**Background**

Restaurants are short of staff to carry food from kitchen to table. We are a specialist maker selling through regional dealers, who install and service what we supply. They ask for a tray-carrying waiter robot: a standing human figure that holds a tray in front of it and drives itself between pass and table. We expect to build 500 a year.

**Goals**
- Carry 8 kg on a tray that takes two 200 mm plates side by side, at 900 to 1,150 mm above the floor.
- Travel at 0.5 m/s or more loaded and 0.8 m/s empty, and stop within 0.5 m when its stop button is pressed.
- Notice people, chairs and tables ahead of both base and tray, and anything behind when backing.
- Know when the tray has been emptied, wherever the dishes stood, and then go home.
- Work five hours on a charge at a mean draw of 45 W.
- Stay up when pushed or pulled at tray height, from any side, with a fifth of its own weight.
- Suffer no damage when a guest leans on a tray corner with 200 N.

**Constraints**
- About 1,500 mm tall; at most 600 mm wide and 650 mm long over everything; at most 50 kg.
- Aisles are 700 mm wide between tables 750 mm high.
- Floors are hard and level, with 5 mm sills and 1:12 ramps. It must hold on a ramp without power, and staff must be able to wheel it aside when it has run down.
- It follows magnetic guide tape 30 mm wide, with 125 kHz radio tags at the tables.
- 24 V on board, to suit the dealers' chargers.
- Hot dishes and spilled soup are normal.
- No screws on the figure's front and no cables in view.
- One technician with hand tools changes a battery or a drive without taking the figure apart.

## Design

**A tall figure on a small base**

The hard part is balance. A 1.5 m figure holds 8 kg well ahead of itself on a base that must pass a 700 mm aisle. I put all the motion in the base and make the figure rigid. Moving arms would add weight high up and do nothing for the job.

The two drive wheels sit on the base's centre line, with four castors around them. With the axle at the back and castors only in front, the robot would turn about a point some 145 mm further back. The tray's front corner would then sweep a circle of about 1.0 m instead of 0.77 m. As it is, the base turns within about 500 mm and the tray passes over the 750 mm tables.

The tray's middle is 231 mm ahead of the legs, so I stand the figure 60 mm behind the base's centre. I estimate the empty robot's centre of mass 2 mm behind the axle and 390 mm high. With 8 kg on the tray it moves to (8 × 171 − 45 × 2) / 53 = 24 mm ahead, and 491 mm high. The front castors touch 142 mm ahead. After the sprung wheels take their share, 520 N × 0.118 m − 190 N × 0.142 m = 34 N m holds the rear castors down. That is good for 34 / (53 × 0.491) = 1.31 m/s² of braking, or about 1.5 because braking also unloads the sprung wheels. With the figure over the centre, the loaded centre of mass would lie about 30 mm further forward and braking would be limited to some 0.83 m/s², less than the 1.1 I want from the stop button.

For energy I take two sealed lead blocks of 12 V, 12 Ah. Lithium would be lighter, but here 7.8 kg low down is useful. The bottom plate is 5 mm steel bent to a trough, so the batteries stand at 36 mm. On a flat plate at wing height they would reach 75 + 95 = 170 mm, past the middle deck at 138 that carries the electrics.

On castors alone, a forward pull of 441 × 144 / 1,026 = 62 N at tray height tips the empty robot. I therefore weld four 6 mm steel skids under the ends of the trough, with toes about 242 mm from the centre and 9 mm off the floor. The robot rocks, lands on them and falls back. Each pair leaves 34 mm for the 30 mm tape. The foot of a 1:12 ramp asks (242 − 142) / 12 = 8.3 mm of that gap.

**Grip over sills**

Two wheels and four castors on a rigid chassis would leave the drive wheels hanging whenever castors stand on a sill. Each motor therefore sits on a trailing arm, with 10 mm of wheel travel up and 8 mm down. The spring (2.5 mm wire, 2.6 N/mm, compressed 16 mm) gives 41 N, or 41 × 154 / 100 = 63 N at the wheel. The drive unit's own weight brings that to about 95 N. The pivot is low, 44 mm up and 100 mm ahead of the axle, so driving forward adds 0.44 of the push to the wheel load. At a friction of 0.6 the pair can push with about 154 N. Braking takes load off in the same proportion.

A 1:12 ramp costs 43 N, and 0.5 m/s² another 27 N. That is 70 × 0.075 / 2 = 2.6 N m a wheel. The bought 24 V, 60 W gearmotor gives 3.8 rated and 9 peak, and 120 rpm on a 150 mm wheel is 0.94 m/s. Its shaft carries the wheel directly: about 150 N with full push, against bearings rated 400 N. The spring-applied brakes hold 2 × 0.1 × 25 / 0.075 = 67 N against the ramp's 43. A latching button at the back lifts them so that staff can wheel the robot away.

**Frame inside, skin outside**

I considered shells that carry the load themselves. The load would have to cross seams at ankle, knee, hip and waist, so I use a welded S235 frame and let the shells be covers. The legs are 32 × 2.5 tube, bent inward 10° from the knees to the pelvis. Spine and shoulder beam are 40 × 3 square tube, and the arms 25 × 2 tube.

The governing case is the 200 N lean on a front corner with the tray loaded. It puts about 82 N m into one arm: 82,000 / 580 = 141 MPa at a screw hole in the tube, against 235. A leg sees about 49 N m fore and aft, or 38 MPa at its holes.

At 500 a year the shells are injection moulded in ABS. Thermoforming would need less tooling, but it gives no bosses, ribs or lapped rims, and every edge would have to be trimmed. Moulding asks for walls of about 3 mm, 1° of draft from each seam, and boss walls of 1.8 mm so that the fronts do not sink. Spacers of 10 to 40 mm reach from short bosses to the frame or the rear shell. All the screws of the figure's shells enter from behind or below, in deep wells. Shins, feet, forearms and shoulder caps fit either side, and both base halves come from one mould. Frame and chassis parts are laser cut, bent, sawn or turned, so they need no tools of their own.

**Knowing what is on the tray and in the way**

The whole tray frame hangs on four 50 kg load cells, one on each post, so a dish weighs the same wherever it stands. Under the 200 N lean the worst cell sees about 320 N; it survives 1,470. The tray is polypropylene and lies loose in its frame, with 2 and 1.5 mm of play a side for growth under hot dishes.

Three ultrasonic sensors look out of the front of the base and three out of the back. They cannot see a table top, so three range sensors under the tray look ahead and 20° down, and a fourth looks back from the pelvis, 873 mm up. Its field reaches 30° down, so it sees a 750 mm table top from 123 / tan 30° = 213 mm outward. The tape sensor and tag reader hang under the trough.

The wires of the stop and power buttons go up the left leg tube, 12 V and the data bus up the right. Leads to the base shells lie in loops, so they can be plugged with a shell held 100 mm off. Each sensor under the tray has a port beside it in the tray plate; without one, about 100 mm of each outer sensor's lead would run in the open. Windows in the plate would save 0.3 kg, but they would show the leads that cross them, so it has none. A 3.5 mm dam under the lid keeps spills on the panel from the electrics.

**Building it and reaching in**

The chassis comes first: skids, castors, sensors, batteries, middle deck with electrics, drive units, top deck. Then the legs are bolted on, the feet threaded down over them, and the upper frame added. The shells close from the shins upward, then come tray frame, tray and base shells.

For service, each base half comes off with two thumb screws. A battery slides out with its strap once its two leads and two screws are undone. With the robot propped up, a drive unit drops 5.5 mm and comes out sideways once its plug, spring bolt and two fork screws are undone.

**Against the brief**

The model that follows still lacks the wider base, with its side skids and the swing arms' longer travel down, the stand for changing a drive and the other changes asked for below. It must not be released without them.

- Payload and tray: met. 8 kg; the tray floor is 460 × 244 mm, about 1,026 mm up.
- Speed: met on the level. 0.94 m/s empty, 0.6 loaded; on ramps it is held to 0.3, which the buyer has yet to be asked about.
- Stop: 0.94² / (2 × 1.1) = 0.40 m empty, 0.16 m loaded. Met on a dry floor. Loaded it needs a friction of about 0.36, so greasy tiles are to be tested.
- Sensing of obstacles, and of an emptied tray: to be tested. Behind, the ultrasonic sensors alone would miss a table top, so the test must show that the pelvis sensor sees it in time: backing at 0.6 m/s, the robot takes 0.16 m to stop.
- Five hours: not shown. It takes 225 Wh of a nominal 288, but lead gives only about 85 % at this draw, or 245, and less down to the 22 V at which the robot stops. Aged to 80 %, the batteries give 196 and miss, so larger ones are needed, within the 50 kg; aged ones to be tested.
- Push of a fifth of its weight: missed. With its front castors trailing, the robot bears about 91 N forward against 88 empty, and 89 N against 104 loaded; just after backing, it bears less. Backward the empty robot bears only about 80 N in the worst castor position. From the side roughly 58 N topples it. A base of the full 600 mm would add 23 N and still miss, so besides growing to that, with castors and skids moved out, it needs skids at the sides, bolted on so that a drive unit can still come out there. At 280 mm these allow 441 × 280 / 1,026 = 120 N, less what the rocking takes; that and the added weight are to be worked out, and the aisle leaves 50 mm a side.
- 200 N lean: met on paper for the frame's strength. The near front castor then bears about 530 / 2 + 200 × 0.243 / 0.22 = 486 N against its rated 392, so a stronger one is needed. The lean also brings the robot to the point of rocking, so whether it stays up is to be tested.
- Size: met. 1,499 mm tall, 530 wide over the handles, about 557 long. That leaves 85 mm a side in the aisle. The wider base makes it 600 wide and about 610 long, still met, and leaves 50.
- Mass: 45.3 kg by estimate. The wider base, the side skids and the larger batteries and castors may together add 4.7 kg at most. A 54 mm wider rim of 5 mm plate alone takes about 3 of that, so the changed robot is to be weighed.
- 5 mm sills: not shown driving forward; to be tested. With the load on the tray's front half, the front castors need about 148 N from rest, 0.75 of what they bear, against 154 at a friction of 0.6. Larger castor wheels must widen that margin. Backing onto one from rest would take about 140 N, and the wheels then push with only 90. So the controller turns the robot on the spot and takes sills and ramps forward; a radio tag ahead of each tells it where.
- 1:12 ramps: driving forward, the skids clear the foot by only 0.7 mm on paper, so this is to be tested. The castors' give and the scatter of bends and welds are to be worked out first, and the gap set to suit. Backing onto one would ask 10 mm of the skids' 9, which is the other reason for taking ramps forward. Going down with the whole load on the tray's front half leaves no braking margin. The wider base's front castors, 54 mm further ahead, must add it: 330 × 0.054 / (53 × 0.491) = 0.7 m/s². The castors then touch 196 mm ahead of the axle and 222 behind, so the ramp's foot asks the wheels to drop 196 × 222 / (418 × 12) = 8.7 mm. They drop 8, so the swing arms need more travel down. The crest asks up to as much of the side skids' gap, which is to be tested.
- Holding without power: met on a dry ramp, 67 N against 43. Facing downhill the tyres need a friction of about 0.25, so a wet ramp is to be tested.
- Wheeling aside: met down to 18 V. A flatter battery needs the charger first, which is a miss: the brakes must get a hand release, or the main board a cut-off that saves charge for them.
- Guide tape, tags and 24 V: two 12 V blocks in series meet the 24 V. Reading isn't shown: both sensors hang 19 mm off the floor, against a steel trough that shortens the tag reader's range. The reading of tape and tags is to be tested, with ferrite behind the reader's coil if its range falls short.
- Hot dishes and spills: to be tested.
- Hidden screws: met on the figure's front. The base lid's four screws show from above.
- Hidden cables: missed by about 25 mm of lead between each tray sensor and its port, which show only from under the tray. Each needs a cover, not in the model yet.
- Service by one technician: met by layout for a battery. Propping up 45 kg alone to change a drive is to be tested. It could fall on the technician, so he needs a screw-jack stand that also keeps it upright, still to be worked out.

design.py (build123d, millimetres) builds the pieces and their assembly, and ends with product, the parts list, where each made piece names the folder of its shop programs. Its other words: bodies: what moves as one, the first standing still; joins: how the copies of a body hold; joints: a tree, each at 0 in the pose drawn; stops: copies that meet at the end of a range; rolls: how it runs on the floor; springs: their two ends; cables: drawn only; order: each copy with the way it comes from, and how far; show: about six seconds of the product at work; along: threaded on before the wire is fixed; carries: the load of its use; yearly: how many are made in a year; spec: the ratings, loads, sizes and flows of such a product; drives: what moves each axis; tools: tool points with their payload. Part 1 of 4:

FILE: design.py
"""Tray-carrying waiter robot: a rigid figure of moulded shells on a steel frame, on a round base with two sprung drive wheels.

x runs to the robot's left, y to its back, z up. The base stands about the origin, the figure STANCE behind it.
Shells and frame are drawn about the figure's own foot point; handed pieces are drawn for the left side and mirrored.
"""

import math
from bisect import bisect
from functools import cache
from itertools import accumulate

from build123d import *


FRONT, BACK = -1, 1
SIDES = (1, -1)  # left, right
UP = (Align.CENTER, Align.CENTER, Align.MIN)
DOWN = (Align.CENTER, Align.CENTER, Align.MAX)
CLEAR = {3: 3.4, 4: 4.5, 5: 5.5, 6: 6.6, 8: 9}  # clearance holes, ISO 273 medium
CLINCH = {3: (4.2, 6.3, 1.5), 4: (5.4, 7.9, 2)}  # self-clinching nuts: hole, body, height
STANCE = 60

# ---- Mouldings
WALL, DRAFT = 3, 1
SEAM = 0.3  # each shell stands back so far from the line that it shares with the next
BOND = 0.1  # glue line
PAST = 3  # a half shell's widest line lies so far behind its parting, which gives the rim its draft
REACH = 150  # deeper than any half shell of the figure
INSERT_D, INSERT_L, BOSS_D = 5, 8, 8.6  # M4 heat-set insert, measured under its knurl, and its boss, whose wall is 0.6 of the skin's
BOSS_DRAFT, BOSS_RIB = 0.6, (1.1, 2, 30)  # gussets of a boss: thickness at their tip, and where they begin and end under its face
SPACER_M, SPACER_PITCH, SPACER_AF, SPACER_STUD, SPACER_DEPTH = 4, 0.7, 7, 8, 8  # hexagon spacers reach from short bosses to the frame, so that the glossy fronts do not sink
WELL_D, WELL_BOSS_D, WELL_FLOOR = 9.5, 14.5, 3  # screw wells of the rear halves
LIP_H, REBATE, LIP_PLAY = 2, 1.5, 0.2  # half-lap seams: the rear half's lip stands in a rebate that begins so far under the front half's skin
OVER = -LIP_H - 0.5  # rooms and openings begin so far before the parting, and pass the lip

# ---- Steel frame of the figure
LEG_X, HIP_X, LEG_D, LEG_WALL = 122, 70, 32, 2.5
LEG_KNEE_Z, LEG_LEAN, LEG_BEND_R = 528, 10, 100
LEG_HIP_Z = LEG_KNEE_Z + (LEG_X - HIP_X) / math.tan(math.radians(LEG_LEAN))
FOOT_FLANGE, FOOT_FLANGE_Y, FOOT_BOLTS = (56, 110, 6), -15, (34, 84)
GUSSET_T, GUSSET_L, GUSSET_H = 4, 18, 60
HIP_FLANGE, HIP_BOLT_Y = (40, 72, 8), 26
PELVIS_PLATE, PELVIS_PLATE_Z = (180, 80, 6), 909
BOX, BOX_WALL, BOX_R = 40, 3, 4  # square tube of spine and shoulder beam
BEAM_Z, BEAM_HALF = 1165, 166
LOOM_HOLE, SPINE_PORT_Z = 24, 1124
ARM_X, ARM_Z, ARM_D, ARM_WALL, ELBOW_R, ARM_REACH = 147, 983.5, 25, 2, 50, 270
ARM_PORT_S, ARM_PORT, ARM_POSTS_S = 124, (22, 10), (146, 258)  # s runs forward from the elbow; the tray's plug passes the port
ARM_LEAD_Z, ARM_LEAD_WAY = 1139.5, (9, 4)  # the tray's lead is laid under the beam, in a notch of each half shell
NECK_FLANGE_D, NECK_FLANGE_T, NECK_PCD, NECK_BORE, NECK_TOP = 66, 5, 50, 20, 1330
HEAD_BRACKET_T, HEAD_BRACKET_W, HEAD_BRACKET_Y, HEAD_BRACKET_TOP = 2, 140, (-84, 72), 1420

# ---- Skin. A row is (z, x0, x1, front, back, fullness): 2 is an ellipse


def centred(*rows):
    return tuple((z, -half, half, *rest) for z, half, *rest in rows)


def both_ways(*points):
    """A line given for x >= 0, with its mirror image."""
    return (*((-x, z) for x, z in points[::-1] if x), *points)


SHIN = centred((280, 38.6, 38.6, 38.6, 2), (296, 38.6, 38.6, 38.6, 2), (338, 37, 39, 43, 2.1), (380, 41, 43, 52, 2.2), (415, 46, 46, 59, 2.2), (455, 50, 49, 63, 2.2), (480, 52, 50, 61, 2.2), (500, 50, 49, 57, 2.2), (525, 45, 46, 51, 2.2))
KNEE = ((484, 76, 164, 44, 48, 2.2), (510, 72, 164, 52, 51, 2.2), (530, 68, 163, 57, 51, 2.3), (556, 66, 163, 58, 51, 2.3), (582, 65, 159, 55, 50, 2.3), (602, 64, 154, 49, 48, 2.2), (622, 64, 149, 43, 45, 2.2))
THIGH = ((586, 67, 150, 44, 46, 2.2), (608, 58, 155, 51, 51, 2.2), (650, 45, 160, 60, 58, 2.3), (722, 37, 162, 68, 66, 2.3), (760, 38, 159, 69, 68, 2.3), (815, 42, 153, 67, 68, 2.3), (863, 50, 145, 60, 62, 2.3), (888, 58, 132, 48, 50, 2.3), (904, 66, 119, 38, 40, 2.3))
HIP = ((730, 44, 140, 52, 52, 2.2), (765, 45, 147, 57, 57, 2.2), (800, 34, 147, 60, 60, 2.2), (850, 31, 139, 56, 56, 2.2), (885, 45, 126, 43, 43, 2.2), (908, 60, 112, 30, 30, 2.2))
PELVIS = centred((788, 22, 13, 14, 2.4), (790, 34, 22, 24, 2.4), (794, 54, 38, 42, 2.4), (808, 80, 56, 60, 2.5), (835, 104, 70, 74, 2.6), (880, 117, 78, 82, 2.7), (900, 114, 78, 81, 2.7), (916, 109, 76, 77, 2.7), (936, 97, 70, 69, 2.6), (956, 82, 62, 60, 2.5))
WAIST = centred((944, 78, 58, 56, 2.4), (962, 73, 55, 53, 2.4), (985, 75, 57, 54, 2.4), (1012, 71, 55, 52, 2.4), (1030, 72, 56, 52, 2.4), (1048, 76, 59, 55, 2.4), (1074, 73, 58, 54, 2.4))
ABDOMEN = centred((1016, 52, 62, 56, 2.1), (1040, 71, 71, 61, 2.1), (1064, 83, 80, 67, 2.2), (1082, 92, 85, 72, 2.3), (1104, 105, 90.5, 78, 2.3), (1143, 111, 95, 83, 2.3), (1180, 108, 94, 82, 2.3))
CHEST = centred((1066, 86, 82, 70, 2.5), (1080, 97, 89, 77, 2.5), (1104, 112, 98, 84, 2.5), (1143, 120, 104, 90, 2.5), (1168, 120, 104, 91, 2.5), (1198, 120, 97, 90, 2.5), (1224, 119, 81, 80, 2.5), (1235, 115, 70, 72, 2.4), (1245, 98, 57, 61, 2.3), (1254, 76, 43, 47, 2.2), (1260, 48, 26, 28, 2.2))
HEAD = centred((1289.5, 48, 45, 45, 2.1), (1291, 68, 64, 64, 2.1), (1297, 98, 89, 87, 2.1), (1312, 126, 114, 110, 2.1), (1334, 141, 128, 122, 2.1), (1366, 145, 132, 126, 2.1), (1410, 133, 121, 116, 2.1), (1447, 110, 100, 96, 2.1), (1476, 77, 70, 67, 2.1), (1492, 43, 40, 38, 2.1), (1497, 21, 19, 19, 2.1), (1498.5, 5, 5, 5, 2.1))
UPPER_ARM = ((942.5, 143, 151, 4, 4, 2.2), (944, 137, 157, 10, 10, 2.2), (952, 126, 168, 23, 24, 2.2), (975, 119, 175, 33, 36, 2.2), (1030, 120, 174, 33, 35, 2.2), (1090, 117, 176, 37, 38, 2.2), (1112, 104, 181, 44, 44, 2.2), (1132, 82, 187, 51, 51, 2.3), (1156, 68, 189, 54, 54, 2.4), (1186, 70, 180, 49, 49, 2.4), (1208, 84, 161, 36, 36, 2.3), (1222, 100, 145, 22, 22, 2.2), (1229, 112, 131, 9, 9, 2.2))
CAP = centred((1082, 46, 1, 52, 2.3), (1096, 52, 1, 63, 2.3), (1116, 58, 1, 72, 2.4), (1148, 63, 1, 76, 2.5), (1184, 59, 1, 66, 2.5), (1210, 46, 1, 45, 2.4), (1222, 36, 1, 30, 2.3))
FOREARM = centred((10, 32, 40, 32, 2.3), (45, 36, 43, 39, 2.3), (66, 37, 37, 41, 2.3), (92, 36, 26.5, 40, 2.4), (150, 32, 26, 33, 2.4), (195, 27, 25, 25, 2.3), (232, 24, 22, 21, 2.2))  # along s; front is up
FOOT = ((204, -165, 58.6, 48, 3), (222, -162, 56.6, 46.8, 3), (234, -150, 54.4, 45.6, 2.9), (246, -120, 52, 45, 2.7), (258, -80, 48, 44, 2.4), (268, -55, 45, 43, 2.2), (277, -44, 42.5, 42, 2))  # (z, toe, heel, half width, fullness)
SOLE = ((200, -161, 54, 44, 3), (204, -163.5, 56.5, 46, 3), (214, -165, 58, 47.6, 3))
SOLE_TOP, TOE_OUT, SOLE_WINDOW = 210, 7, (48, 84)
SOLE_PEG_D, SOLE_PEG_Y = 5, -110  # clocks the foot on the top panel
ANKLE_D, ANKLE_Z, CUFF_H = 78, 277, 13

# Lines along which the shells meet, as (x, z)
KNEE_LINE = both_ways((0, 503), (19, 506), (33, 515), (70, 481))  # about the shin's axis
THIGH_LINE = ((20, 591), (190, 618))
GROIN_LINE = ((20, 712), (78, 801), (101, 850), (139, 908))
PELVIS_LINE = both_ways((28, 790), (54, 832), (90, 886), (135, 920))
BELT_Z = 950
RIB_LINE = both_ways((0, 1022), (130, 1096))
BREAST_LINE = both_ways((0, 1168), (40, 1123), (68, 1100), (97, 1081), (140, 1070))
BLADE_Z = 1078  # the same step on the back
BLADE_BREAK = (95, 1083)  # the two steps meet here, and the lip is left out
CREASE, CREASE_DEPTH = ((75, 1140), (111, 1169), (108, 1174), (73, 1142)), 1.2  # a line in each breast plate, from the armpit inward
ARMPIT_X = 121
CAP_LINE = ((216, 1059), (ARMPIT_X + 2, 1141), (ARMPIT_X + 2, 1167), (196, 1251))
ELBOW_LINE, WRIST_S = both_ways((0, 47), (60, -4)), 226
COLLAR_R, COLLAR_Z = 65, 1226
NECK = ((54.5, 1298), (62, 1297.2), (62, 1295.4), (57.5, 1294.6), (57.5, 1289.8), (62, 1289.1), (61, 1278), (57, 1268), (58.5, 1265), (52, 1259), (63, 1251), (COLLAR_R - SEAM, 1245), (COLLAR_R - SEAM, COLLAR_Z + 2.5), (COLLAR_R - SEAM - WALL, COLLAR_Z + 2))  # (r, z)
NECK_ROOM = ((54.5, 1287.6), (58.6, 1286.6), (58, 1278.6), (53.8, 1268), (54.6, 1265.5), (47.4, 1259), (60.4, 1249.2), (COLLAR_R - SEAM - WALL, 1244.4))
NECK_R, NECK_KEY = NECK[3][0], (8, 60.5)  # the groove that takes the head's floor; a key in it keeps the sleeve from turning
NECK_TAB = (1237, 10)  # (z, length) of a lip on one rim of the sleeve and a rebate in the other
HEAD_WALL, VISOR_T, VISOR_WINDOW = 3.6, 2.2, 0.85  # the window behind the visor is this share of its size
VISOR = ((0, -42, 1490), (40, -41, 1484), (77, -52, 1462), (102, -67, 1423), (113, -81, 1383), (107, -87, 1353), (84, -105, 1340), (46, -121, 1333), (0, -127, 1331))
VISOR_APEX, WINDOW_APEX = (0, 30, 1337), (0, 30, 1395)
EYE, EYE_R, EYE_LIP = ((4, 1393), (34, 1404), (62, 1412), (62, 1399), (55, 1386), (43, 1380), (27, 1382)), 4, 3
EYE_RIM, EYE_RIM_DEPTH = 4, 0.6  # each eye stands in a sunk surround
SPOT_Z, SPOT_D, SPOT_T, SPOT_Y, SPOT_HOLE = 1162, 38, 3, 106, 16
RANGER_X, RANGER_Y, RANGER_DROP = 30, 88, 8  # range sensor behind the chest spot
RANGER_POSTS = [(s * RANGER_X, SPOT_Z + RANGER_DROP) for s in SIDES]
SCREEN_Z, CONSOLE, CONSOLE_Y, SCREEN_WINDOW = 1160, (180, 138), 98, (155, 87)
SCREEN_POSTS, SCREEN_POST_Y = (120, 112), 86
BUTTON_X, BUTTON_Z, BUTTON_HOLE, BUTTON_PAD, BUTTON_Y = 38, 997, 22.3, (122, 50), 63  # 22 mm panel buttons
LOOKOUT_Z, LOOKOUT_PAD, LOOKOUT_Y = 873, 40, 85  # a range sensor looks back from the pelvis, and sees table tops
SPEAKER_Z, SPEAKER_CUT, SPEAKER_HOLES, GRILLE, GRILLE_PITCH = 1378, 48, 42, (3, 34), 7
PEG_Z, PEG_D = (1122, 1194), 8  # pegs of the shoulder caps


def leg_x(z):
    """The leg tube's axis at a height."""
    return LEG_X - (min(max(z, LEG_KNEE_Z), LEG_HIP_Z) - LEG_KNEE_Z) * math.tan(math.radians(LEG_LEAN))


# Screws of the shells, as (x, z, half the thickness of the frame member that they pass through, length of the spacer on the front boss)
SHIN_BOLTS = ((0, 335, LEG_D / 2, 10), (0, 455, LEG_D / 2, 20))
KNEE_BOLTS = tuple((leg_x(z), z, LEG_D / 2, 25) for z in (542, 578))
THIGH_BOLTS = tuple((leg_x(z), z, LEG_D / 2, spacer) for z, spacer in ((640, 25), (760, 35)))
PELVIS_BOLTS = ((0, 934, BOX / 2, 35), (0, 812, 0, 40))
WAIST_BOLTS = ((0, 964, BOX / 2, 20), (0, 1006, BOX / 2, 20))
CHEST_BOLTS = ((0, 1052, BOX / 2, 40), *((s * x, z, 0, spacer) for x, z, spacer in ((108, 1126, 25), (110, 1208, 20)) for s in SIDES))
HEAD_BOLTS = tuple((s * x, z, 0, 25) for x, z in ((131, 1344), (102, 1438)) for s in SIDES)
HEAD_WELLS = tuple((s * 50, 1404, HEAD_BRACKET_Y[1], 0) for s in SIDES)
UPPER_ARM_BOLTS = ((ARM_X, 1080, ARM_D / 2, 10), (ARM_X - 8, BEAM_Z + 4, BOX / 2, 15))
FOREARM_BOLTS = ((0, 85, ARM_D / 2, 0), (0, 180, ARM_D / 2, 0))
HAND_BOLTS = ((0, 240, ARM_D / 2, 0), (7.5, 280, 0, 0))

# The left hand lies palm up, in the forearm's frame. Four fingers curl up to the tray; the thumb, as (x, s), lies flat and points outward
PALM = ((222, -21, 21, 24, 20.5, 2.2), (244, -23, 28, 25, 20.5, 2.3), (266, -25, 38, 22, 19, 2.6), (282, -25, 40, 17, 17, 2.8), (298, -21, 36, 9, 11, 2.8))
FINGERS, FINGER_PITCH, FINGER_X, FINGER_R, FINGER_WALL, KNUCKLE_S, TIP_S = 4, 15.5, 7.5, 8, 2.2, 294, 342
THUMB = ((-10, 246), (-29, 257), (-40, 280))
SADDLE, SADDLE_AT = (68, 1.4), (8, 5, 268)  # a rib in each half, whose vee grips the end of the arm tube: its size and (x, y, s)

# ---- Tray
TRAY, TRAY_Y, TRAY_Z, TRAY_R = (486, 270, 30), -231, 1015, 16
TRAY_WALL, TRAY_RIM, TRAY_DEPTH, RIB_PITCH, RIB = 2.5, 9, 19, 15, (3, 1.5)
TRAY_PLAY = (2, 1.5)  # a side, in its frame: for the moulding's scatter, and its growth under hot dishes
PLATE_T = 4
RAIL_T, RAIL_L, RAIL_H, RAIL_R, RAIL_FOOT, RAIL_SCREWS_X, RAIL_SCREW_Y = 1.5, 452, 29, 8, 24, (-200, 0, 200), 123
TRAY_RIBS_X, TRAY_RIB = (36, 125, 186), (1.8, 140)  # the floor stands on the plate with them
EAR_W, EAR_Z, EAR_R = 56, 984, 5
POST_D, POST_L, POST_HOLE = 12, 20, 15  # each post seats the whole hub of its cell, and passes the plate without touching it
POST_SPIGOT, POST_SPIGOT_D = 6, 5.9  # the hole in the arm tube, and the spigot in it
POST_FREE, POST_THREAD, POST_DRILL = 5, 13.5, 16.5  # depths of its hole: the screw stretches over the first, and so stays tight
WASHER = (10, 5.3, 1)  # ISO 7089 M5
HANDLE_T, HANDLE, HANDLE_Z, HANDLE_SCREW_Y, HANDLE_SCREW_Z = 2, (20, 90, 76), 956, 16, 992
CELL_D, CELL_H, CELL_PCD, CELL_RISE = 32, 4, 25, 1  # the whole frame hangs on a load cell at each post, so that no load passes them by
# A cell bears 1470 N unharmed: 1000 N on a corner of the tray, or four times its share when the robot is carried by its handles
WEIGH_GAP, AMPLIFIER, AMPLIFIER_EARS = 2, (50, 32, 6), 22  # the fingers stay clear of the weighed frame
GUARDS_X, GUARD_Y, GUARD_EARS = (205, -205, 0), -80, 18  # range sensors under the tray look straight ahead; their fields meet 140 before the rail
GUARD_CASE, GUARD_DIP, GUARD_LENS = (26, 22, 12), 20, (12, 6, 1.5)  # tilted down, they see tables, children and seated guests, and not the plate
GUARD_PORT_AT = (7, -47)  # the middle one's lead passes the plate here
SIDE_PORT_AT = (169, -83)  # and the left one's here, beside its case

# ---- Base covers, as (r, z)
BASE = ((156, 196.8), (188, 191.5), (214, 181), (236, 158), (246, 122), (242, 84), (231, 53))  # the castors swivel under the rim
SONAR_Z, SONAR_D, SONAR_HOLE, SONAR_ANGLES = 122, 20, 20.5, (-30, 0, 30)
SONAR_SEAT, SONAR_GRIP, RELEASE_GRIP = 0.1, 4.9, 5.1  # where bezel and nut meet the curved wall
CHARGER_ANGLE, RELEASE_ANGLE, RELEASE_HOLE = -15, 15, 22.5  # between the three rear sensors: the charging socket, and the button that releases the brakes
LUG_X, LUG_Y, LUG_W, LUG_T, LUG_DRAFT, LUG_GAP = 188, 110, 20, 3, 0.6, 0.5  # for thumb screws that a hand reaches under the rim
BASE_RIB, BASE_RIB_X, BASE_RIB_Y, BASE_RIB_GAP = (1.8, 16), 165, 80, 0.35
PANEL_R, PANEL_Z, PANEL_RIB_R = 161, 200, 74
COAMING = (66, 68, 3.5)  # inner and outer radius and height of a dam under the lid, which keeps spills from the electrics
PANEL_LINE, PANEL_LINE_X = (100, 1.6, 0.6), 72  # radius, width and depth of the line round the lid; it ends at the feet
LID = ((0, 221), (36, 219.5), (59, 214.5), (71, 206.5), (74.5, 203))
LID_R, LID_SCREWS = 80, (104, 48)

# ---- Chassis
BOTTOM_T, FLOOR_Z, WING_Z, TROUGH_W, BOTTOM_HALF, BOTTOM_R = 5, 31, 70, 108, 212, 232
TROUGH_END = (68, 196)  # (half width, y) of the cut that shortens the trough
DRIVE_BAY = ((47, 42), (156, 82))  # cut-out for the motor, and for swing arm and wheel, as (from x, half length)
CASTOR_PAIRS, CASTOR_HOLES = ((110, -165), (135, 145)), 48  # as far out as the covers allow: the front pair ahead, for braking, and the rear pair wide, against a push from the side
SKID_T, SKID_X, SKID_GAP = 6, 20, 9
SKID_Y, SKID_HEEL_H, SKID_TOE_R, SKID_NOSE_R = (144, 225, 245), 8, 3, 12  # heel, start of the sole, and nose, which stays within the base's outline
SKID_TAB_Y, SKID_TAB, SKID_SLOT = 164, (16, 4), (20, 6.5)  # its tab ends below the battery's seat, in a round-ended slot of the trough
PILLAR_D, PILLAR_THREAD, PILLAR_DRILL, PILLAR_PAIRS = 16, 13, 18, ((140, -60), (155, 100))
MIDDLE_T, MIDDLE_Z, MIDDLE_WAIST, MIDDLE_ENDS = 2, 138, (70, 76), (143, 102)  # an H seen from above: (x, y) of its inner and outer corners
APRON_X, APRON_Y, APRON_Z, UNIT_Z = (62, 182), 112, 81, 111  # the batteries slide out between the aprons
DECK_FOOT_X, DECK_FOOT_W, DECK_FOOT_L, DECK_BOLT_Y = 96, 24, 24, 128
TOP_DECK, TOP_Z, TOP_WINDOW = (336, 226, 5), 175, (84, 96)
BATTERY, BATTERY_Y = (98, 151, 95), 116  # 12 V 12 Ah sealed lead block
STRAP_T, STRAP_W, STRAP_Y, STRAP_X, STRAP_PAD, STRAP_PLAY, STRAP_LIP = 1.5, 26, 140, 72, 3.5, 0.7, 18
TAPE_Y, READER_Y, SENSOR_SCREW_X, SENSOR_GRIP = -125, -10, 32, 6
DRIVER_X, DRIVER_HOLES, DRIVER_STRIP, CONVERTER_X, CONVERTER_HOLES = 112, 88, 25, -132, 84
DIN_L, DIN_SCREW_X = 76, 24  # top-hat rail 35 x 7.5, EN 60715
BOARD, BOARD_X, BOARD_HOLES, STANDOFF = (120, 62, 1.6), 122, (110, 40), 6
SOCKETS = {  # on the main board, which stands upright and faces backward; its y points down
    "right driver": (-42, -23), "relay": (-22, -23), "release": (5, -23), "supply": (18, -23), "left driver": (42, -23),
    "converter": (-53, -8), "body": (-53, 9), "buttons": (53, 0),
    "tags": (-39, 23), "tape": (-20, 23), "front sonars": (0, 23), "charger": (20, 23), "rear sonars": (39, 23),
}
EYE_BOARD, EYE_BOARD_AT, EYE_BOARD_HOLES, EYE_LEAD = (62, 26, 1.6), (35, 1396), 53, (24, 18)
VOICE_X, VOICE_Y = 28, -52
JUNCTION_Z, JUNCTION_HOLES = 1084, 34  # on the spine

# ---- Drive
WHEEL_D, WHEEL_W, WHEEL_X, WHEEL_PILOT = 150, 40, 190, 25
AXLE_Z = WHEEL_D / 2
MOTOR_X, MOTOR_FLANGE, MOTOR_PCD, MOTOR_PILOT, MOTOR_SHAFT = 160, 60, 70, 50, 14
SHAFT_COLLAR, SHAFT_END, SHAFT_THREAD = 17, 195, 14  # the hub is drawn against the collar by an M5 screw in the shaft's end
CARRIER, MOTOR_PLUG = (15, 138, 144), (72, 110)  # (r, from x, to x) of the planet carrier; (x, z) where the lead leaves
KEY_X, KEY_SEAT, KEYWAY_R = 181, 3, 9.3  # DIN 6885 A 5 x 5
SWING_T, PIVOT_Y, PIVOT_Z, PIVOT_D = 5, -100, 44, 10  # a trailing arm on a low pivot: driving forward adds 0.44 of a wheel's push to its load
BOSS_OD, BOSS_BORE, BOSS_X = 20, 12, (122, 168)
BUSH_L, BUSH_FLANGE_D, BUSH_FLANGE_T = 10, 18, 1
FORK_T, FORK_L, FORK_R, FORK_END, FORK_PLAY, EYE_END = 5, 44, 20, 12, 0.3, 14
FORK_SCREW_Y, FORK_PIN_X = 15.5, 12  # two screws from below, which pass the boss, and two dowels that set the wheel's direction
TAB_Z, TAB_Y, TAB_X, TAB_R, TAB_SLOT, TAB_SLOT_OFF = 97, (37, 73), 117, 7.5, (15, 26), 1.3
TAIL = (90, 51)  # (y, z): the bump stop, which meets the wing from below
SWING = (
    (PIVOT_Y - EYE_END, PIVOT_Z - EYE_END), (-86, PIVOT_Z - EYE_END), (-33, 40), (TAIL[0], 40), TAIL, (TAB_Y[1], TAIL[1]), (TAB_Y[1], 88), (TAB_Y[0], 88),
    (TAB_Y[0], 84), (32, 84), (32, 108), (-33, 108), (-76, PIVOT_Z + EYE_END), (PIVOT_Y - EYE_END, PIVOT_Z + EYE_END),
)  # (y, z)
POST_X, POST_Y, SLEEVE_D, SLEEVE_L, BUFFER_D, BUFFER_H = 135, 54, 12, 70, 24, 9
SPRING_WIRE, SPRING_OD, SPRING_COILS, SPRING_FITTED, SPRING_FREE = 2.5, 32, 6, 49, 65  # 2.6 N/mm: each wheel bears with 95 N, and the castors keep the rest
CAP_D, CAP_T, CAP_STEM_D = 35, 4, 26
HUB_X0, HUB_D, HUB_FLANGE_D, HUB_FLANGE_X, HUB_PILOT_L, HUB_PCD = 166, 26, 54, (185, 192), 4, 40
WHEEL_WEB, HUB_WASHER = 8, (22, 5.3, 4)  # the washer is thick enough to span the hub's bore
DOWEL, DOWEL_PRESS, DOWEL_SLIP = (4, 10), 3.97, 4.1  # ISO 2338: tight in the fork, free in the bottom plate
PIN_HEAD, PIN_GROOVE = (15, 3), (8, 1.1)  # DIN 6799 8
LEAD_IN = 0.5
KEY_B = 5  # width
KEY_H = 5  # height
KEY_L = 16  # length over the round ends
KEY_CHAMFER = 0.3  # chamfer of the long edges

WING_TOP = WING_Z + BOTTOM_T
DECK_TOP = TOP_Z + TOP_DECK[2]
MIDDLE_TOP = MIDDLE_Z + MIDDLE_T
FORK_X = (BOSS_X[0] - BUSH_FLANGE_T - FORK_PLAY - FORK_T, BOSS_X[1] + BUSH_FLANGE_T + FORK_PLAY + FORK_T)
HUB_END = HUB_FLANGE_X[1] + HUB_PILOT_L
PLATE, PLATE_Z = (TRAY[0] + 2 * TRAY_PLAY[0], TRAY[1] + 2 * TRAY_PLAY[1]), TRAY_Z - PLATE_T
LUG_UNDER = WING_Z - LUG_GAP - LUG_T - 0.1


def grid(across, along, x=0, y=0):
    return [(x + i * across / 2, y + k * along / 2) for k in (-1, 1) for i in SIDES]


def ring(pcd, count, start=0):
    return [(pcd / 2 * math.cos(a), pcd / 2 * math.sin(a)) for a in (math.radians(start + 360 * k / count) for k in range(count))]


# ---------------------------------------------------------------- Lofts and the features that all shells share


@cache
def faired(rows):
    """Rows a quarter of a millimetre apart, on curves through the given ones that never overshoot them."""
    lengths = [math.hypot(b[0] - a[0], max(abs(v - u) for u, v in zip(a[1:], b[1:]))) for a, b in zip(rows, rows[1:])]
    rates = [[(v - u) / h for u, v in zip(a, b)] for a, b, h in zip(rows, rows[1:], lengths)]
    slopes = [rates[0], *([2 * p * q / (p + q) if p * q > 0 else 0 for p, q in zip(a, b)] for a, b in zip(rates, rates[1:])), rates[-1]]
    fine = []
    for k, h in enumerate(lengths):
        count = math.ceil(4 * h)
        for t in (i / count for i in range(count)):
            fine.append([(1 + 2 * t) * (1 - t) ** 2 * a + t * (1 - t) ** 2 * h * p + t * t * (3 - 2 * t) * b + t * t * (t - 1) * h * q for a, b, p, q in zip(rows[k], rows[k + 1], slopes[k], slopes[k + 1])])
    return [*fine, list(rows[-1])]


def sections(rows, inset=0):
    """Rows at even steps along the surface that lies inset under the one through the given rows."""
    fine = faired(rows)
    if inset:
        low, high, inner = rows[0][0] + inset, rows[-1][0] - inset, []
        for z in (low, *(r[0] for r in fine[::2] if low < r[0] < high), high):
            window = fine[bisect(fine, z - inset - 1e-6, key=lambda r: r[0]):bisect(fine, z + inset + 1e-6, key=lambda r: r[0])]
            near = [(r, math.sqrt(max(inset**2 - (r[0] - z) ** 2, 0))) for r in window]
            inner.append([z, max(r[1] + d for r, d in near), *(min(r[i] - d for r, d in near) for i in range(2, len(rows[0]) - 1)), max(near, key=lambda n: n[1])[0][-1]])
        fine = inner
    run = [0, *accumulate(math.hypot(b[0] - a[0], max(abs(v - u) for u, v in zip(a[1:], b[1:]))) for a, b in zip(fine, fine[1:]))]
    count = min(max(round(run[-1] / 14), 8), 22)
    return [fine[min(bisect(run, run[-1] * k / count - 1e-6), len(fine) - 1)] for k in range(count + 1)]


def arch(half, depth, full, lean=0):
    """The six poles of half an oval."""
    rise, shoulder = 0.63 + 0.37 * (full - 2), 0.52 + 0.45 * (full - 2)
    poles = [(half, 0), (half - rise * depth * math.tan(math.radians(lean)), rise * depth), (shoulder * half, (1.6 - rise / 2) * depth)]
    return poles + [(-u, v) for u, v in poles[::-1]]


@cache
def skin(rows, side, inset=0):
    """The front or back half of a body, lofted upward through its rows."""
    wires = []
    for z, x0, x1, front, back, full in sections(rows, inset):
        poles = [Vector((x0 + x1) / 2 + u, side * (v - PAST), z) for u, v in arch((x1 - x0) / 2, (front if side == FRONT else back) + PAST, full, DRAFT)]
        wires.append(Wire([Edge.make_bezier(*poles), Edge.make_line(poles[-1], poles[0])]))
    return Solid.make_loft(wires)


@cache
def shoe(rows, inset=0):
    """A body lofted upward through whole ovals."""
    return Solid.make_loft([Wire([Edge.make_bezier(*(Vector(s * u, (toe + heel) / 2 + s * v, z) for u, v in arch(half, (heel - toe) / 2, full))) for s in SIDES]) for z, toe, heel, half, full in sections(rows, inset)])


def oblong(width, height, z=0, x=0):
    return ((x - width / 2, z - height / 2), (x + width / 2, z - height / 2), (x + width / 2, z + height / 2), (x - width / 2, z + height / 2))


@cache
def drafted(outline, side, inset=0, start=0, end=REACH, radius=10, draft=DRAFT):
    """An (x, z) outline with rounded corners, drawn out from the parting with draft."""
    with BuildPart(mode=Mode.PRIVATE) as prism:
        with BuildSketch(Plane.XZ.offset(-side * start)) as shape:
            with BuildLine():
                Polyline(*outline, close=True)
            make_face()
            if radius:
                fillet(shape.vertices(), radius)
            if inset:
                offset(amount=-inset)
        face = shape.sketch.face()
        extrude(face if face.normal_at().Y * side > 0 else -face, amount=end - start, taper=draft)
    return prism.part


def turned(profile, at=Plane.XY):
    """A solid of revolution from (r, height) points, about the normal of a plane."""
    return Solid.revolve(Face(Wire.make_polygon([at.from_local_coords((r, 0, h)) for r, h in profile])), 360, Axis(at.origin, at.z_dir))


def pull(x, z, side, y=0):
    """The plane from which a boss at x, z rises toward the wall on that side."""
    return Plane((x, side * y, z), (0, 0, 1), (0, side, 0))


def taper(length, angle=DRAFT):
    return length * math.tan(math.radians(angle))


def insert_boss(x, z, y, side, ribbed=False):
    """A boss for a heat-set insert, cored down to the wall; a gusset on each side steadies one that carries a spacer."""
    start, at, (thick, tip, root) = 0 if y else -PAST, pull(x, z, side, y), BOSS_RIB
    bore = [(INSERT_D / 2 - taper(h - INSERT_L / 2, BOSS_DRAFT), h) for h in (REACH, start)]
    with BuildPart(mode=Mode.PRIVATE) as boss:
        if ribbed:
            for h in (tip, root):
                with BuildSketch(at.offset(h)):
                    Rectangle(thick + 2 * taper(h - tip, BOSS_DRAFT), BOSS_D - 1 + h - tip)
            loft()
        add(turned([(0, start), (BOSS_D / 2, start), (BOSS_D / 2 + taper(REACH, BOSS_DRAFT), REACH), (0, REACH)], at))
        add(turned([(0, start), (0, REACH), *bore], at), mode=Mode.SUBTRACT)
    return boss.part


def well_boss(at, start=0):
    return turned([(CLEAR[4] / 2, start), (WELL_BOSS_D / 2, start), (WELL_BOSS_D / 2 + taper(REACH), REACH), (0, REACH), (0, WELL_FLOOR), (CLEAR[4] / 2, WELL_FLOOR)], at)


def well(at):
    return turned([(0, WELL_FLOOR), (WELL_D / 2, WELL_FLOOR), (WELL_D / 2 + taper(REACH), REACH), (0, REACH)], at)


def lap(lobes, inset, start, end):
    """A slice of the front half at the parting, that far under its skin."""
    return [skin(rows, FRONT, inset) & drafted(outline, FRONT, SEAM + inset, start, end, radius) for rows, outline, radius in lobes]


def lip(lobes, bolts, openings, breaks):
    """The rear half's lip, before it is hollowed. It stops short of rim screws, openings, and the (width, height, z, x) of breaks."""
    ways = [(box.size.X + 2, box.size.Z + 2, box.center().Z, box.center().X) for box in (way.bounding_box() for way in openings) if box.min.Y < 0]
    with BuildPart(mode=Mode.PRIVATE) as plate:
        add(lap(lobes, REBATE + LIP_PLAY, 0, LIP_H))
        with BuildSketch(Plane.XZ):
            for width, height, z, x in (*ways, *breaks, *((WELL_BOSS_D + 2, WELL_BOSS_D + 2, z, x) for x, z, y, _ in bolts if not y)):
                with Locations((x, z)):
                    Rectangle(width, height)
        extrude(amount=PAST, both=True, mode=Mode.SUBTRACT)
    return plate.part


def half_shell(side, lobes, bolts=(), openings=(), pads=(), posts=(), wall=WALL, breaks=(), hollows=(), ribs=()):
    """Outside and room of a half shell. lobes: (rows, outline, corner radius), each closed by end walls along its outline;
    pads: (outside, room) of raised flats; openings: ways through the wall; posts: inserts for what is screwed into the shell; hollows: more room."""
    with BuildPart(mode=Mode.PRIVATE) as outside:
        add([skin(rows, side) & drafted(outline, side, SEAM, radius=radius) for rows, outline, radius in lobes] + [pad for pad, _ in pads])
        if side == BACK:
            add(lip(lobes, bolts, openings, breaks))
        if side == BACK and bolts:
            add([well(pull(x, z, BACK, y)) for x, z, y, _ in bolts], mode=Mode.SUBTRACT)
    with BuildPart(mode=Mode.PRIVATE) as room:
        add([skin(rows, side, wall) & drafted(outline, side, SEAM + wall, OVER, radius=radius) for rows, outline, radius in lobes] + [pad for _, pad in pads])
        if side == FRONT:
            add(lap(lobes, REBATE, -1, LIP_H + SEAM))
        if openings:
            add([*openings, *hollows])
        bosses = [well_boss(pull(x, z, BACK, y), 0 if y else -PAST) if side == BACK else insert_boss(x, z, y + spacer, FRONT, ribbed=y and spacer) for x, z, y, spacer in bolts]
        add([*bosses, *ribs, *(insert_boss(x, z, y, side) for x, z, y in posts)], mode=Mode.SUBTRACT)
    return outside.part, room.part


def hollow(outside, room):
    with BuildPart() as shell:
        add(outside)
        add(room, mode=Mode.SUBTRACT)
    return shell.part


def handed(part):
    """The right-hand piece to a left-hand one."""
    with BuildPart() as other:
        add(part)
        mirror(about=Plane.YZ, mode=Mode.REPLACE)
    return other.part


def saddle(side, z0, z1, x=0):
    """The way of the leg tube through an end wall."""
    a, b = (Vector(leg_x(z) - x, -side * SEAM, z) for z in (z0, z1))
    return Solid.make_cylinder(LEG_D / 2 + 2 * SEAM, (b - a).length, Plane(a, (0, 1, 0), b - a))


def notch(side, width, z0, z1, depth, x=0):
    return drafted(oblong(width, z1 - z0, (z0 + z1) / 2, x), side, 0, OVER, depth, 0)


def pad(outline, side, y, radius=10):
    return drafted(outline, side, 0, 0, y, radius), drafted(outline, side, WALL, OVER, y - WALL, radius)


def round_opening(x, z, side, d, y0, y1):
    return Solid.make_cylinder(d / 2, y1 - y0, pull(x, z, side, y0))


# ---------------------------------------------------------------- Legs

THIGH_OUTLINE = (*THIGH_LINE, (THIGH_LINE[1][0], GROIN_LINE[-1][1]), *GROIN_LINE[::-1])
PELVIS_OUTLINE = (*PELVIS_LINE, (PELVIS_LINE[-1][0], BELT_Z), (PELVIS_LINE[0][0], BELT_Z))
SHIN_FOOT_Z = ANKLE_Z + CUFF_H


@cache
def shin_forms(side):
    outline = ((KNEE_LINE[0][0], SHIN_FOOT_Z), (KNEE_LINE[-1][0], SHIN_FOOT_Z), *KNEE_LINE[::-1])
    return half_shell(side, [(SHIN, outline, 8)], SHIN_BOLTS, [saddle(side, SHIN[0][0], SHIN[-1][0], LEG_X)])


@cache
def knee_forms(side):
    outline = (*((LEG_X + x, z) for x, z in KNEE_LINE), *THIGH_LINE[::-1])
    ways = [saddle(side, z, z + 30) & drafted(outline, side, SEAM, radius=8) for z in (490, 590)]
    return half_shell(side, [(KNEE, outline, 8)], KNEE_BOLTS, ways)


@cache
def thigh_forms(side):
    return half_shell(side, [(THIGH, THIGH_OUTLINE, 10)], THIGH_BOLTS, [saddle(side, 590, 620), notch(side, 44, 768, 850, LEG_D / 2 + SEAM, 76)])


@cache
def hip_forms():
    """The black sleeve is bonded in the gap between thigh and pelvis."""
    with BuildPart(mode=Mode.PRIVATE) as outside:
        add(skin(HIP, FRONT))
        split(bisect_by=Plane.XZ.offset(BOND))
    with BuildPart(mode=Mode.PRIVATE) as room:
        add([skin(HIP, FRONT, WALL), *(drafted(outline, FRONT, SEAM - BOND, -1, 66) for outline in (THIGH_OUTLINE, PELVIS_OUTLINE))])
    return outside.part, room.part


def make_shin_front():
    return hollow(*shin_forms(FRONT))


def make_shin_back():
    return hollow(*shin_forms(BACK))


@cache
def make_left_knee_front():
    return hollow(*knee_forms(FRONT))


@cache
def make_left_knee_back():
    return hollow(*knee_forms(BACK))


def make_right_knee_front():
    return handed(make_left_knee_front())


def make_right_knee_back():
    return handed(make_left_knee_back())


@cache
def make_left_thigh_front():
    return hollow(*thigh_forms(FRONT))


@cache
def make_left_thigh_back():
    return hollow(*thigh_forms(BACK))


def make_right_thigh_front():
    return handed(make_left_thigh_front())


def make_right_thigh_back():
    return handed(make_left_thigh_back())


@cache
def make_hip_sleeve_a():
    """Left front and right back."""
    return hollow(*hip_forms())


def make_hip_sleeve_b():
    """Right front and left back."""
    return handed(make_hip_sleeve_a())


@cache
def foot_forms():
    with BuildPart(mode=Mode.PRIVATE) as outside:
        add(shoe(FOOT))
        split(bisect_by=Plane.XY.offset(SOLE_TOP))
        add(turned([(0, ANKLE_Z - 1), (ANKLE_D / 2, ANKLE_Z - 1), (ANKLE_D / 2 - taper(CUFF_H, 0.6), SHIN_FOOT_Z), (0, SHIN_FOOT_Z)]))  # collar for the cuff
    with BuildPart(mode=Mode.PRIVATE) as room:
        add(shoe(FOOT, WALL))
        add(turned([(0, ANKLE_Z - 10), (ANKLE_D / 2 - 2.1, ANKLE_Z - 10), (ANKLE_D / 2 - 2.5, SHIN_FOOT_Z), (0, SHIN_FOOT_Z)]))
    return outside.part, room.part


def make_foot():
    return hollow(*foot_forms())


@cache
def sole_forms():
    with BuildPart(mode=Mode.PRIVATE) as outside:
        add(shoe(SOLE))
        split(bisect_by=Plane.XY.offset(SOLE_TOP), keep=Keep.BOTTOM)
        with Locations((0, SOLE_PEG_Y, PANEL_Z)):
            Cone(SOLE_PEG_D / 2 - 0.2, SOLE_PEG_D / 2, WALL, align=DOWN)
    with BuildPart(mode=Mode.PRIVATE) as room:
        add(shoe(SOLE, WALL))
        with BuildSketch(Plane.XY.offset(PANEL_Z)):  # the leg tube and its gussets pass here
            RectangleRounded(*SOLE_WINDOW, 12)
        extrude(amount=2 * WALL)
    return outside.part, room.part


def make_sole():
    return hollow(*sole_forms())


@cache
def cuff_forms():
    r, top = ANKLE_D / 2 + BOND, ANKLE_Z + CUFF_H
    return turned([(0, ANKLE_Z), (r + WALL, ANKLE_Z), (r + WALL - 0.4, top - 1.5), (r + 1.2, top), (0, top)]), turned([(0, ANKLE_Z - 1), (r + taper(CUFF_H, 0.6), ANKLE_Z - 1), (r, top), (0, top)])


def make_ankle_cuff():
    return hollow(*cuff_forms())


# ---------------------------------------------------------------- Trunk

SPINE_WAY, BELT_WAY = 84, 124  # openings for the spine and the looms beside it


@cache
def pelvis_forms(side):
    ways = [notch(side, BELT_WAY, BELT_Z - 10, BELT_Z + 5, BOX / 2 + SEAM), *(notch(side, 38, 815, 900, LEG_D / 2 + SEAM, s * HIP_X) for s in SIDES)]
    pads = []
    if side == BACK:  # a flat for the range sensor
        pads = [pad(oblong(LOOKOUT_PAD, LOOKOUT_PAD, LOOKOUT_Z), BACK, LOOKOUT_Y)]
        ways.append(round_opening(0, LOOKOUT_Z, BACK, SONAR_HOLE, LOOKOUT_Y - WALL - 1, LOOKOUT_Y))
    return half_shell(side, [(PELVIS, PELVIS_OUTLINE, 10)], PELVIS_BOLTS, ways, pads)


@cache
def waist_forms(side):
    outline = ((RIB_LINE[0][0], BELT_Z), (RIB_LINE[-1][0], BELT_Z), *RIB_LINE[::-1])
    ways, pads = [notch(side, BELT_WAY, BELT_Z - 5, BELT_Z + 8, BOX / 2 + SEAM), notch(side, SPINE_WAY, 1012, 1060, BOX / 2 + SEAM)], []
    if side == BACK:  # a flat for the stop button and the power button
        pads = [pad(oblong(*BUTTON_PAD, BUTTON_Z), BACK, BUTTON_Y)]
        ways += [round_opening(s * BUTTON_X, BUTTON_Z, BACK, BUTTON_HOLE, BUTTON_Y - WALL - 1, BUTTON_Y) for s in SIDES]
    return half_shell(side, [(WAIST, outline, 10)], WAIST_BOLTS, ways, pads)


@cache
def chest_forms(side):
    top, wide = CHEST[-1][0] + 20, BREAST_LINE[-1][0]
    lower = BREAST_LINE if side == FRONT else ((-wide, BLADE_Z), (wide, BLADE_Z))
    lobes = [(CHEST, (*lower, (wide, top), (-wide, top)), 10), (ABDOMEN, (*RIB_LINE, (RIB_LINE[-1][0], top), (RIB_LINE[0][0], top)), 10)]
    ways = [
        notch(side, SPINE_WAY, 1010, 1070, BOX / 2 + SEAM),
        notch(side, 2 * wide, BEAM_Z - BOX / 2 - 0.7, BEAM_Z + BOX / 2 + 0.7, BOX / 2 + SEAM),
        notch(side, 2 * wide, ARM_LEAD_Z - ARM_LEAD_WAY[0] / 2, BEAM_Z, ARM_LEAD_WAY[1]),
        Solid.make_cylinder(COLLAR_R, top - COLLAR_Z, Plane((0, 0, COLLAR_Z), (0, -side, 0), (0, 0, 1))),
    ]
    if side == FRONT:  # the rim and seat of the chest spot
        r, seat = SPOT_D / 2 + 0.2, SPOT_Y - SPOT_T - BOND
        rim = turned([(0, 60), (r + 3.4, 60), (r + 2.4, SPOT_Y), (r, SPOT_Y), (r, seat), (0, seat)], pull(0, SPOT_Z, FRONT))
        pads = [(rim, turned([(0, 50), (r + 0.6, 50), (r - 0.4, seat - WALL), (SPOT_HOLE / 2, seat - WALL), (SPOT_HOLE / 2, seat), (0, seat)], pull(0, SPOT_Z, FRONT)))]
        outside, room = half_shell(side, lobes, CHEST_BOLTS, ways, pads, [(x, z, RANGER_Y) for x, z in RANGER_POSTS])
        creases = [drafted(tuple((s * x, z) for x, z in CREASE), FRONT, 0, 40, REACH, 0, -DRAFT / 2) - skin(CHEST, FRONT, CREASE_DEPTH) for s in SIDES]
        return outside - [round_opening(0, SPOT_Z, FRONT, 2 * r, seat, REACH), *creases], room
    ways.append(drafted(oblong(*SCREEN_WINDOW, SCREEN_Z), BACK, 0, CONSOLE_Y - WALL - 1, CONSOLE_Y, 2))
    posts, breaks = [(x, z, SCREEN_POST_Y) for x, z in grid(*SCREEN_POSTS, 0, SCREEN_Z)], [(30, 22, BLADE_BREAK[1], s * BLADE_BREAK[0]) for s in SIDES]
    return half_shell(side, lobes, CHEST_BOLTS, ways, [pad(oblong(*CONSOLE, SCREEN_Z), BACK, CONSOLE_Y, 12)], posts, breaks=breaks)


def make_pelvis_front():
    return hollow(*pelvis_forms(FRONT))


def make_pelvis_back():
    return hollow(*pelvis_forms(BACK))


def make_waist_front():
    return hollow(*waist_forms(FRONT))


def make_waist_back():
    return hollow(*waist_forms(BACK))


def make_chest_front():
    return hollow(*chest_forms(FRONT))


def make_chest_back():
    return hollow(*chest_forms(BACK))


def make_chest_window():
    """Black acrylic that passes infrared."""
    with BuildPart() as window:
        Cylinder(SPOT_D / 2, SPOT_T, align=UP)
    return window.part


# ---------------------------------------------------------------- Neck and head


@cache
def neck_forms():
    """Half of the stepped sleeve; its lip hooks over the floor of the head."""
    (_, top), (_, low), at = NECK[0], NECK[-1], Plane.XY.rotated((0, 0, 90))
    skin_r, (z, length) = COLLAR_R - SEAM, NECK_TAB
    with BuildPart(mode=Mode.PRIVATE) as outside:
        add(turned([(0, top + 1), *NECK, (0, low - 1)], at))
        split(bisect_by=Plane.XZ)
        add(drafted(oblong(NECK_KEY[0], 8, NECK[3][1] - 2), FRONT, 0, NECK_R - 2, NECK_KEY[1], 0, 0))
        with Locations((skin_r - REBATE - LIP_PLAY, 0, z)):
            Box(WALL - REBATE - LIP_PLAY - 0.1, LIP_H, length, align=(Align.MAX, Align.MIN, Align.CENTER))
    with BuildPart(mode=Mode.PRIVATE) as room:
        add(turned([(0, top + 6), NECK[0], *NECK_ROOM, NECK[-1], (0, low - 6)], at))
        with Locations((REBATE - skin_r, 0, z)):
            Box(WALL, 2 * (LIP_H + SEAM), length + 2 * LIP_PLAY, align=(Align.MIN, Align.CENTER, Align.CENTER))
    return outside.part, room.part


def make_neck_sleeve():
    return hollow(*neck_forms())


@cache
def visor_cone(apex=VISOR_APEX, share=1.0, gap=0.0):
    """The rays from inside the head through the visor's edge, so that the edge stands square to the surface."""
    centre = Vector(apex)
    rays = [Vector(p) - centre for p in (*VISOR[::-1], *((-x, y, z) for x, y, z in VISOR[1:-1]))]
    rays = [Vector(r.X * share, r.Y, r.Z * share) * (1 / -r.Y) for r in rays]
    rays = [r + Vector(r.X, 0, r.Z).normalized() * (gap / 100) for r in rays]
    return Solid.make_loft([Wire([Edge.make_spline([centre + r * far for r in rays], periodic=True)]) for far in (45, 210)], ruled=True)


def eye_prism(grow=0.0, side=1, draft=DRAFT):
    return drafted(tuple((side * x, z) for x, z in EYE), FRONT, -grow, 90, REACH, EYE_R, draft)

@cache
def head_forms(side):
    lobes = [(HEAD, oblong(400, 400, SPEAKER_Z), 10)]
    ways = [Solid.make_cylinder(NECK_R + SEAM, 12, Plane((0, 0, HEAD[0][0] - 4), (0, -side, 0), (0, 0, 1)))]
    ways.append(notch(side, NECK_KEY[0] + 2.6, HEAD[0][0] - 4, NECK[0][1], NECK_KEY[1] + SEAM))
    if side == BACK:  # speaker slots
        ways += [drafted(oblong(GRILLE[0] + 1, GRILLE[1], SPEAKER_Z, k * GRILLE_PITCH), BACK, 0, 100, max(row[4] for row in HEAD) + 2, 0) for k in range(-2, 3)]
        return half_shell(BACK, lobes, HEAD_BOLTS + HEAD_WELLS, ways, wall=HEAD_WALL)
    outside, room = half_shell(FRONT, lobes, HEAD_BOLTS, ways, wall=HEAD_WALL)
    with BuildPart(mode=Mode.PRIVATE) as face:
        add(outside)
        add(visor_cone(gap=0.25) - skin(HEAD, FRONT, VISOR_T + BOND), mode=Mode.SUBTRACT)  # rebate for the visor
        add(visor_cone(WINDOW_APEX, VISOR_WINDOW), mode=Mode.SUBTRACT)
    return face.part, room


def make_head_front():
    return hollow(*head_forms(FRONT))


def make_head_back():
    return hollow(*head_forms(BACK))


@cache
def visor_forms():
    """The head's surface with the surrounds of the two eyes, and the room under the visor with their openings."""
    with BuildPart(mode=Mode.PRIVATE) as outside:
        add(skin(HEAD, FRONT))
        add([eye_prism(EYE_RIM, s, -DRAFT) - skin(HEAD, FRONT, EYE_RIM_DEPTH) for s in SIDES], mode=Mode.SUBTRACT)
    with BuildPart(mode=Mode.PRIVATE) as room:
        add([skin(HEAD, FRONT, VISOR_T), *(eye_prism(0.2, s) for s in SIDES)])
    return outside.part, room.part


def make_visor():
    outside, room = visor_forms()
    return hollow(outside & visor_cone(), room)


@cache
def lens_forms():
    """The lens stands flush in the visor; its lip is bonded behind it."""
    with BuildPart(mode=Mode.PRIVATE) as outside:
        add(skin(HEAD, FRONT) & eye_prism())
        add(skin(HEAD, FRONT, VISOR_T + BOND) & eye_prism(EYE_LIP))
    return outside.part, skin(HEAD, FRONT, HEAD_WALL)


@cache
def make_left_eye_lens():
    return hollow(*lens_forms())


def make_right_eye_lens():
    return handed(make_left_eye_lens())


# ---------------------------------------------------------------- Arms


@cache
def upper_arm_forms(side):
    outline = ((90, 920), (220, 920), (220, 1250), (ARMPIT_X, 1250), (ARMPIT_X, 1107), (90, 1078))
    ways = [notch(side, 30, BEAM_Z - BOX / 2 - 0.7, BEAM_Z + BOX / 2 + 0.7, BOX / 2 + SEAM, ARMPIT_X), notch(side, 30, ARM_LEAD_Z - ARM_LEAD_WAY[0] / 2, BEAM_Z, ARM_LEAD_WAY[1], ARMPIT_X)]
    ways += [Solid.make_cylinder(PEG_D / 2 + BOND, 40, Plane((160, 0, z), (0, -side, 0), (1, 0, 0))) for z in PEG_Z]
    if side == FRONT:  # the arm tube leaves at the elbow
        ways.append(drafted(oblong(ARM_D + 4, 54, ARM_Z + 11, ARM_X), FRONT, 0, 10, 45, 10))
    return half_shell(side, [(UPPER_ARM, outline, 6)], UPPER_ARM_BOLTS, ways)


@cache
def make_left_upper_arm_front():
    return hollow(*upper_arm_forms(FRONT))


@cache
def make_left_upper_arm_back():
    return hollow(*upper_arm_forms(BACK))


def make_right_upper_arm_front():
    return handed(make_left_upper_arm_front())


def make_right_upper_arm_back():
    return handed(make_left_upper_arm_back())


@cache
def cap_forms():
    """The shoulder cap, drawn about the armpit with y outward: its skin, its room less two hollow pegs, and the wedge that bounds it."""
    with BuildPart(mode=Mode.PRIVATE) as wedge:
        with BuildSketch(Plane.YZ):
            with BuildLine():
                Polyline(*((x - ARMPIT_X, z) for x, z in CAP_LINE), (REACH, CAP_LINE[-1][1]), (REACH, CAP_LINE[0][1]), close=True)
            make_face()
        extrude(amount=REACH, both=True)
    with BuildPart(mode=Mode.PRIVATE) as room:
        add(skin(CAP, BACK, WALL))
        for z, y in zip(PEG_Z, (56, 46)):
            add(turned([(2.2, 0), (PEG_D / 2 - 0.1, 0), (PEG_D / 2 + 0.2, 30), (1.9, 30)], pull(0, z, BACK, y)), mode=Mode.SUBTRACT)
    return skin(CAP, BACK), room.part, wedge.part


def make_shoulder_cap():
    outside, room, wedge = cap_forms()
    with BuildPart() as cap:
        add(outside)
        add(wedge, mode=Mode.INTERSECT)
        add(room, mode=Mode.SUBTRACT)
    return cap.part


@cache
def forearm_forms(side):
    """Drawn along the arm tube: z runs forward from the elbow, the front half is the upper one."""
    outline = (*ELBOW_LINE, (ELBOW_LINE[-1][0], WRIST_S), (ELBOW_LINE[0][0], WRIST_S))
    ways = [notch(side, ARM_D + 3, 20, 50, 32 if side == FRONT else ARM_D / 2 + SEAM), Solid.make_cylinder(ARM_D / 2 + 2 * SEAM, 20, Plane((0, -side * SEAM, WRIST_S - 10), (0, -side, 0), (0, 0, 1)))]
    if side == FRONT:  # the tray's post and its sensor lead
        ways += [round_opening(0, ARM_POSTS_S[0], FRONT, POST_D + 1, 10, 30), drafted(oblong(*ARM_PORT, ARM_PORT_S), FRONT, 0, 10, 30, 3)]
    return half_shell(side, [(FOREARM, outline, 24)], FOREARM_BOLTS, ways)


def make_forearm_top():
    return hollow(*forearm_forms(FRONT))


def make_forearm_bottom():
    return hollow(*forearm_forms(BACK))


TIP_Y = ARM_Z + FINGER_R + WEIGH_GAP - PLATE_Z


def curl(x):
    """The middle line of a finger."""
    return Edge.make_tangent_arc((x, 0, KNUCKLE_S), (0, 0, 1), (x, TIP_Y, TIP_S))


def finger(path, r, side):
    """A round finger along a path, with a ball for its tip."""
    with BuildPart(mode=Mode.PRIVATE) as digit:
        with BuildSketch(Plane(path @ 0, (0, -side, 0), path % 0)):
            Circle(r)
        sweep(path=path)
        across = (path % 1).cross(Vector(0, -side, 0)).cross(path % 1)
        with Locations(Plane(path @ 1, across, path % 1)):
            Sphere(r, arc_size1=0, align=UP)
    return digit.part


@cache
def hand_forms(side):
    """Outside and room of the palm (front) or the back of the hand, and all that lies on that side of the seam, which follows the fingers."""
    ways = [Solid.make_cylinder(ARM_D / 2 + 2 * SEAM, 20, Plane((0, -side * SEAM, WRIST_S - 10), (0, -side, 0), (0, 0, 1)))]
    if side == FRONT:  # the tray's post
        ways.append(round_opening(0, ARM_POSTS_S[1], FRONT, POST_D + 1, 10, 30))
    roots = [(120, 24, KNUCKLE_S, 0), (24, 40, THUMB[1][1], THUMB[1][0])]  # no lip where fingers and thumb leave
    places = [FINGER_X + FINGER_PITCH * (k - (FINGERS - 1) / 2) for k in range(FINGERS)]
    paths = [Wire([Edge.make_line((x, 0, KNUCKLE_S - 12), curl(x) @ 0), curl(x)]) for x in places] + [Edge.make_three_point_arc(*((x, 0, s) for x, s in THUMB))]
    rib_x, rib_y, rib_s = SADDLE_AT
    with BuildPart(mode=Mode.PRIVATE) as vee:
        add(drafted(oblong(*SADDLE, rib_s, rib_x), side, 0, rib_y, 30, 0, -BOSS_DRAFT))
        with Locations((0, 0, rib_s)):
            Box(ARM_D, ARM_D, 2 * WALL, rotation=(0, 0, 45), mode=Mode.SUBTRACT)
    lobes = [(PALM, oblong(120, KNUCKLE_S - WRIST_S, (KNUCKLE_S + WRIST_S) / 2), 6)]
    palm, room = half_shell(side, lobes, HAND_BOLTS, ways, breaks=roots, hollows=[finger(path, FINGER_R - FINGER_WALL, side) for path in paths], ribs=[vee.part])
    line = curl(-REACH)
    rest = Wire.make_polygon([line @ 1, *((-REACH, y, s) for y, s in ((TIP_Y, 500), (side * REACH, 500), (side * REACH, 0), (0, 0))), line @ 0], close=False)
    half = Solid.extrude(Face(Wire([line, *rest.edges()])), (2 * REACH, 0, 0))
    wells = [well(pull(x, s, BACK, y)) for x, s, y, _ in HAND_BOLTS if side == BACK]
    return palm + [(finger(path, FINGER_R, side) & half) - wells for path in paths], room, half


def hand_half(side):
    return hollow(*hand_forms(side)[:2])


@cache
def make_left_palm():
    return hand_half(FRONT)


@cache
def make_left_hand_back():
    return hand_half(BACK)


def make_right_palm():
    return handed(make_left_palm())


def make_right_hand_back():
    return handed(make_left_hand_back())


# ---------------------------------------------------------------- Tray and base covers


@cache
def tray_forms():
    """A ribbed pan whose rim turns down in a skirt."""
    width, depth, height = TRAY
    floor = height - TRAY_DEPTH
    with BuildPart(mode=Mode.PRIVATE) as outside:
        with BuildSketch():
            RectangleRounded(width, depth, TRAY_R)
        extrude(amount=height, taper=2 * DRAFT)
        with BuildSketch(Plane.XY.offset(height)):
            RectangleRounded(width - 2 * TRAY_RIM, depth - 2 * TRAY_RIM, TRAY_R - 4)
        extrude(amount=-TRAY_DEPTH, taper=12, mode=Mode.SUBTRACT)
        fillet(outside.edges().group_by(Axis.Z)[-1], 2)
        with BuildSketch(Plane.XY.offset(floor)):
            with GridLocations(RIB_PITCH, 0, int((width - 50) / RIB_PITCH), 1):
                Rectangle(RIB[0], depth - 50)
        extrude(amount=RIB[1], taper=20)
    with BuildPart(mode=Mode.PRIVATE) as room:
        with BuildSketch():
            RectangleRounded(width - 2 * TRAY_WALL, depth - 2 * TRAY_WALL, TRAY_R - TRAY_WALL)
        extrude(amount=height - TRAY_WALL, taper=2 * DRAFT)
        with BuildSketch(Plane.XY.offset(height)):
            RectangleRounded(width - 2 * (TRAY_RIM - TRAY_WALL), depth - 2 * (TRAY_RIM - TRAY_WALL), TRAY_R - 4 + TRAY_WALL)
        extrude(amount=-TRAY_DEPTH - TRAY_WALL, taper=12, mode=Mode.SUBTRACT)
        Box(RAIL_L + 4 * TRAY_PLAY[0], depth + 2, 2 * RAIL_T, align=UP)  # the skirt clears the feet of the rails
        with BuildSketch(Plane.XY.offset(floor - TRAY_WALL)):
            with Locations(*((s * x, 0) for x in TRAY_RIBS_X for s in SIDES)):
                Rectangle(*TRAY_RIB)
        extrude(amount=TRAY_WALL - floor, taper=DRAFT, mode=Mode.SUBTRACT)
    return outside.part, room.part


def make_tray():
    return hollow(*tray_forms())
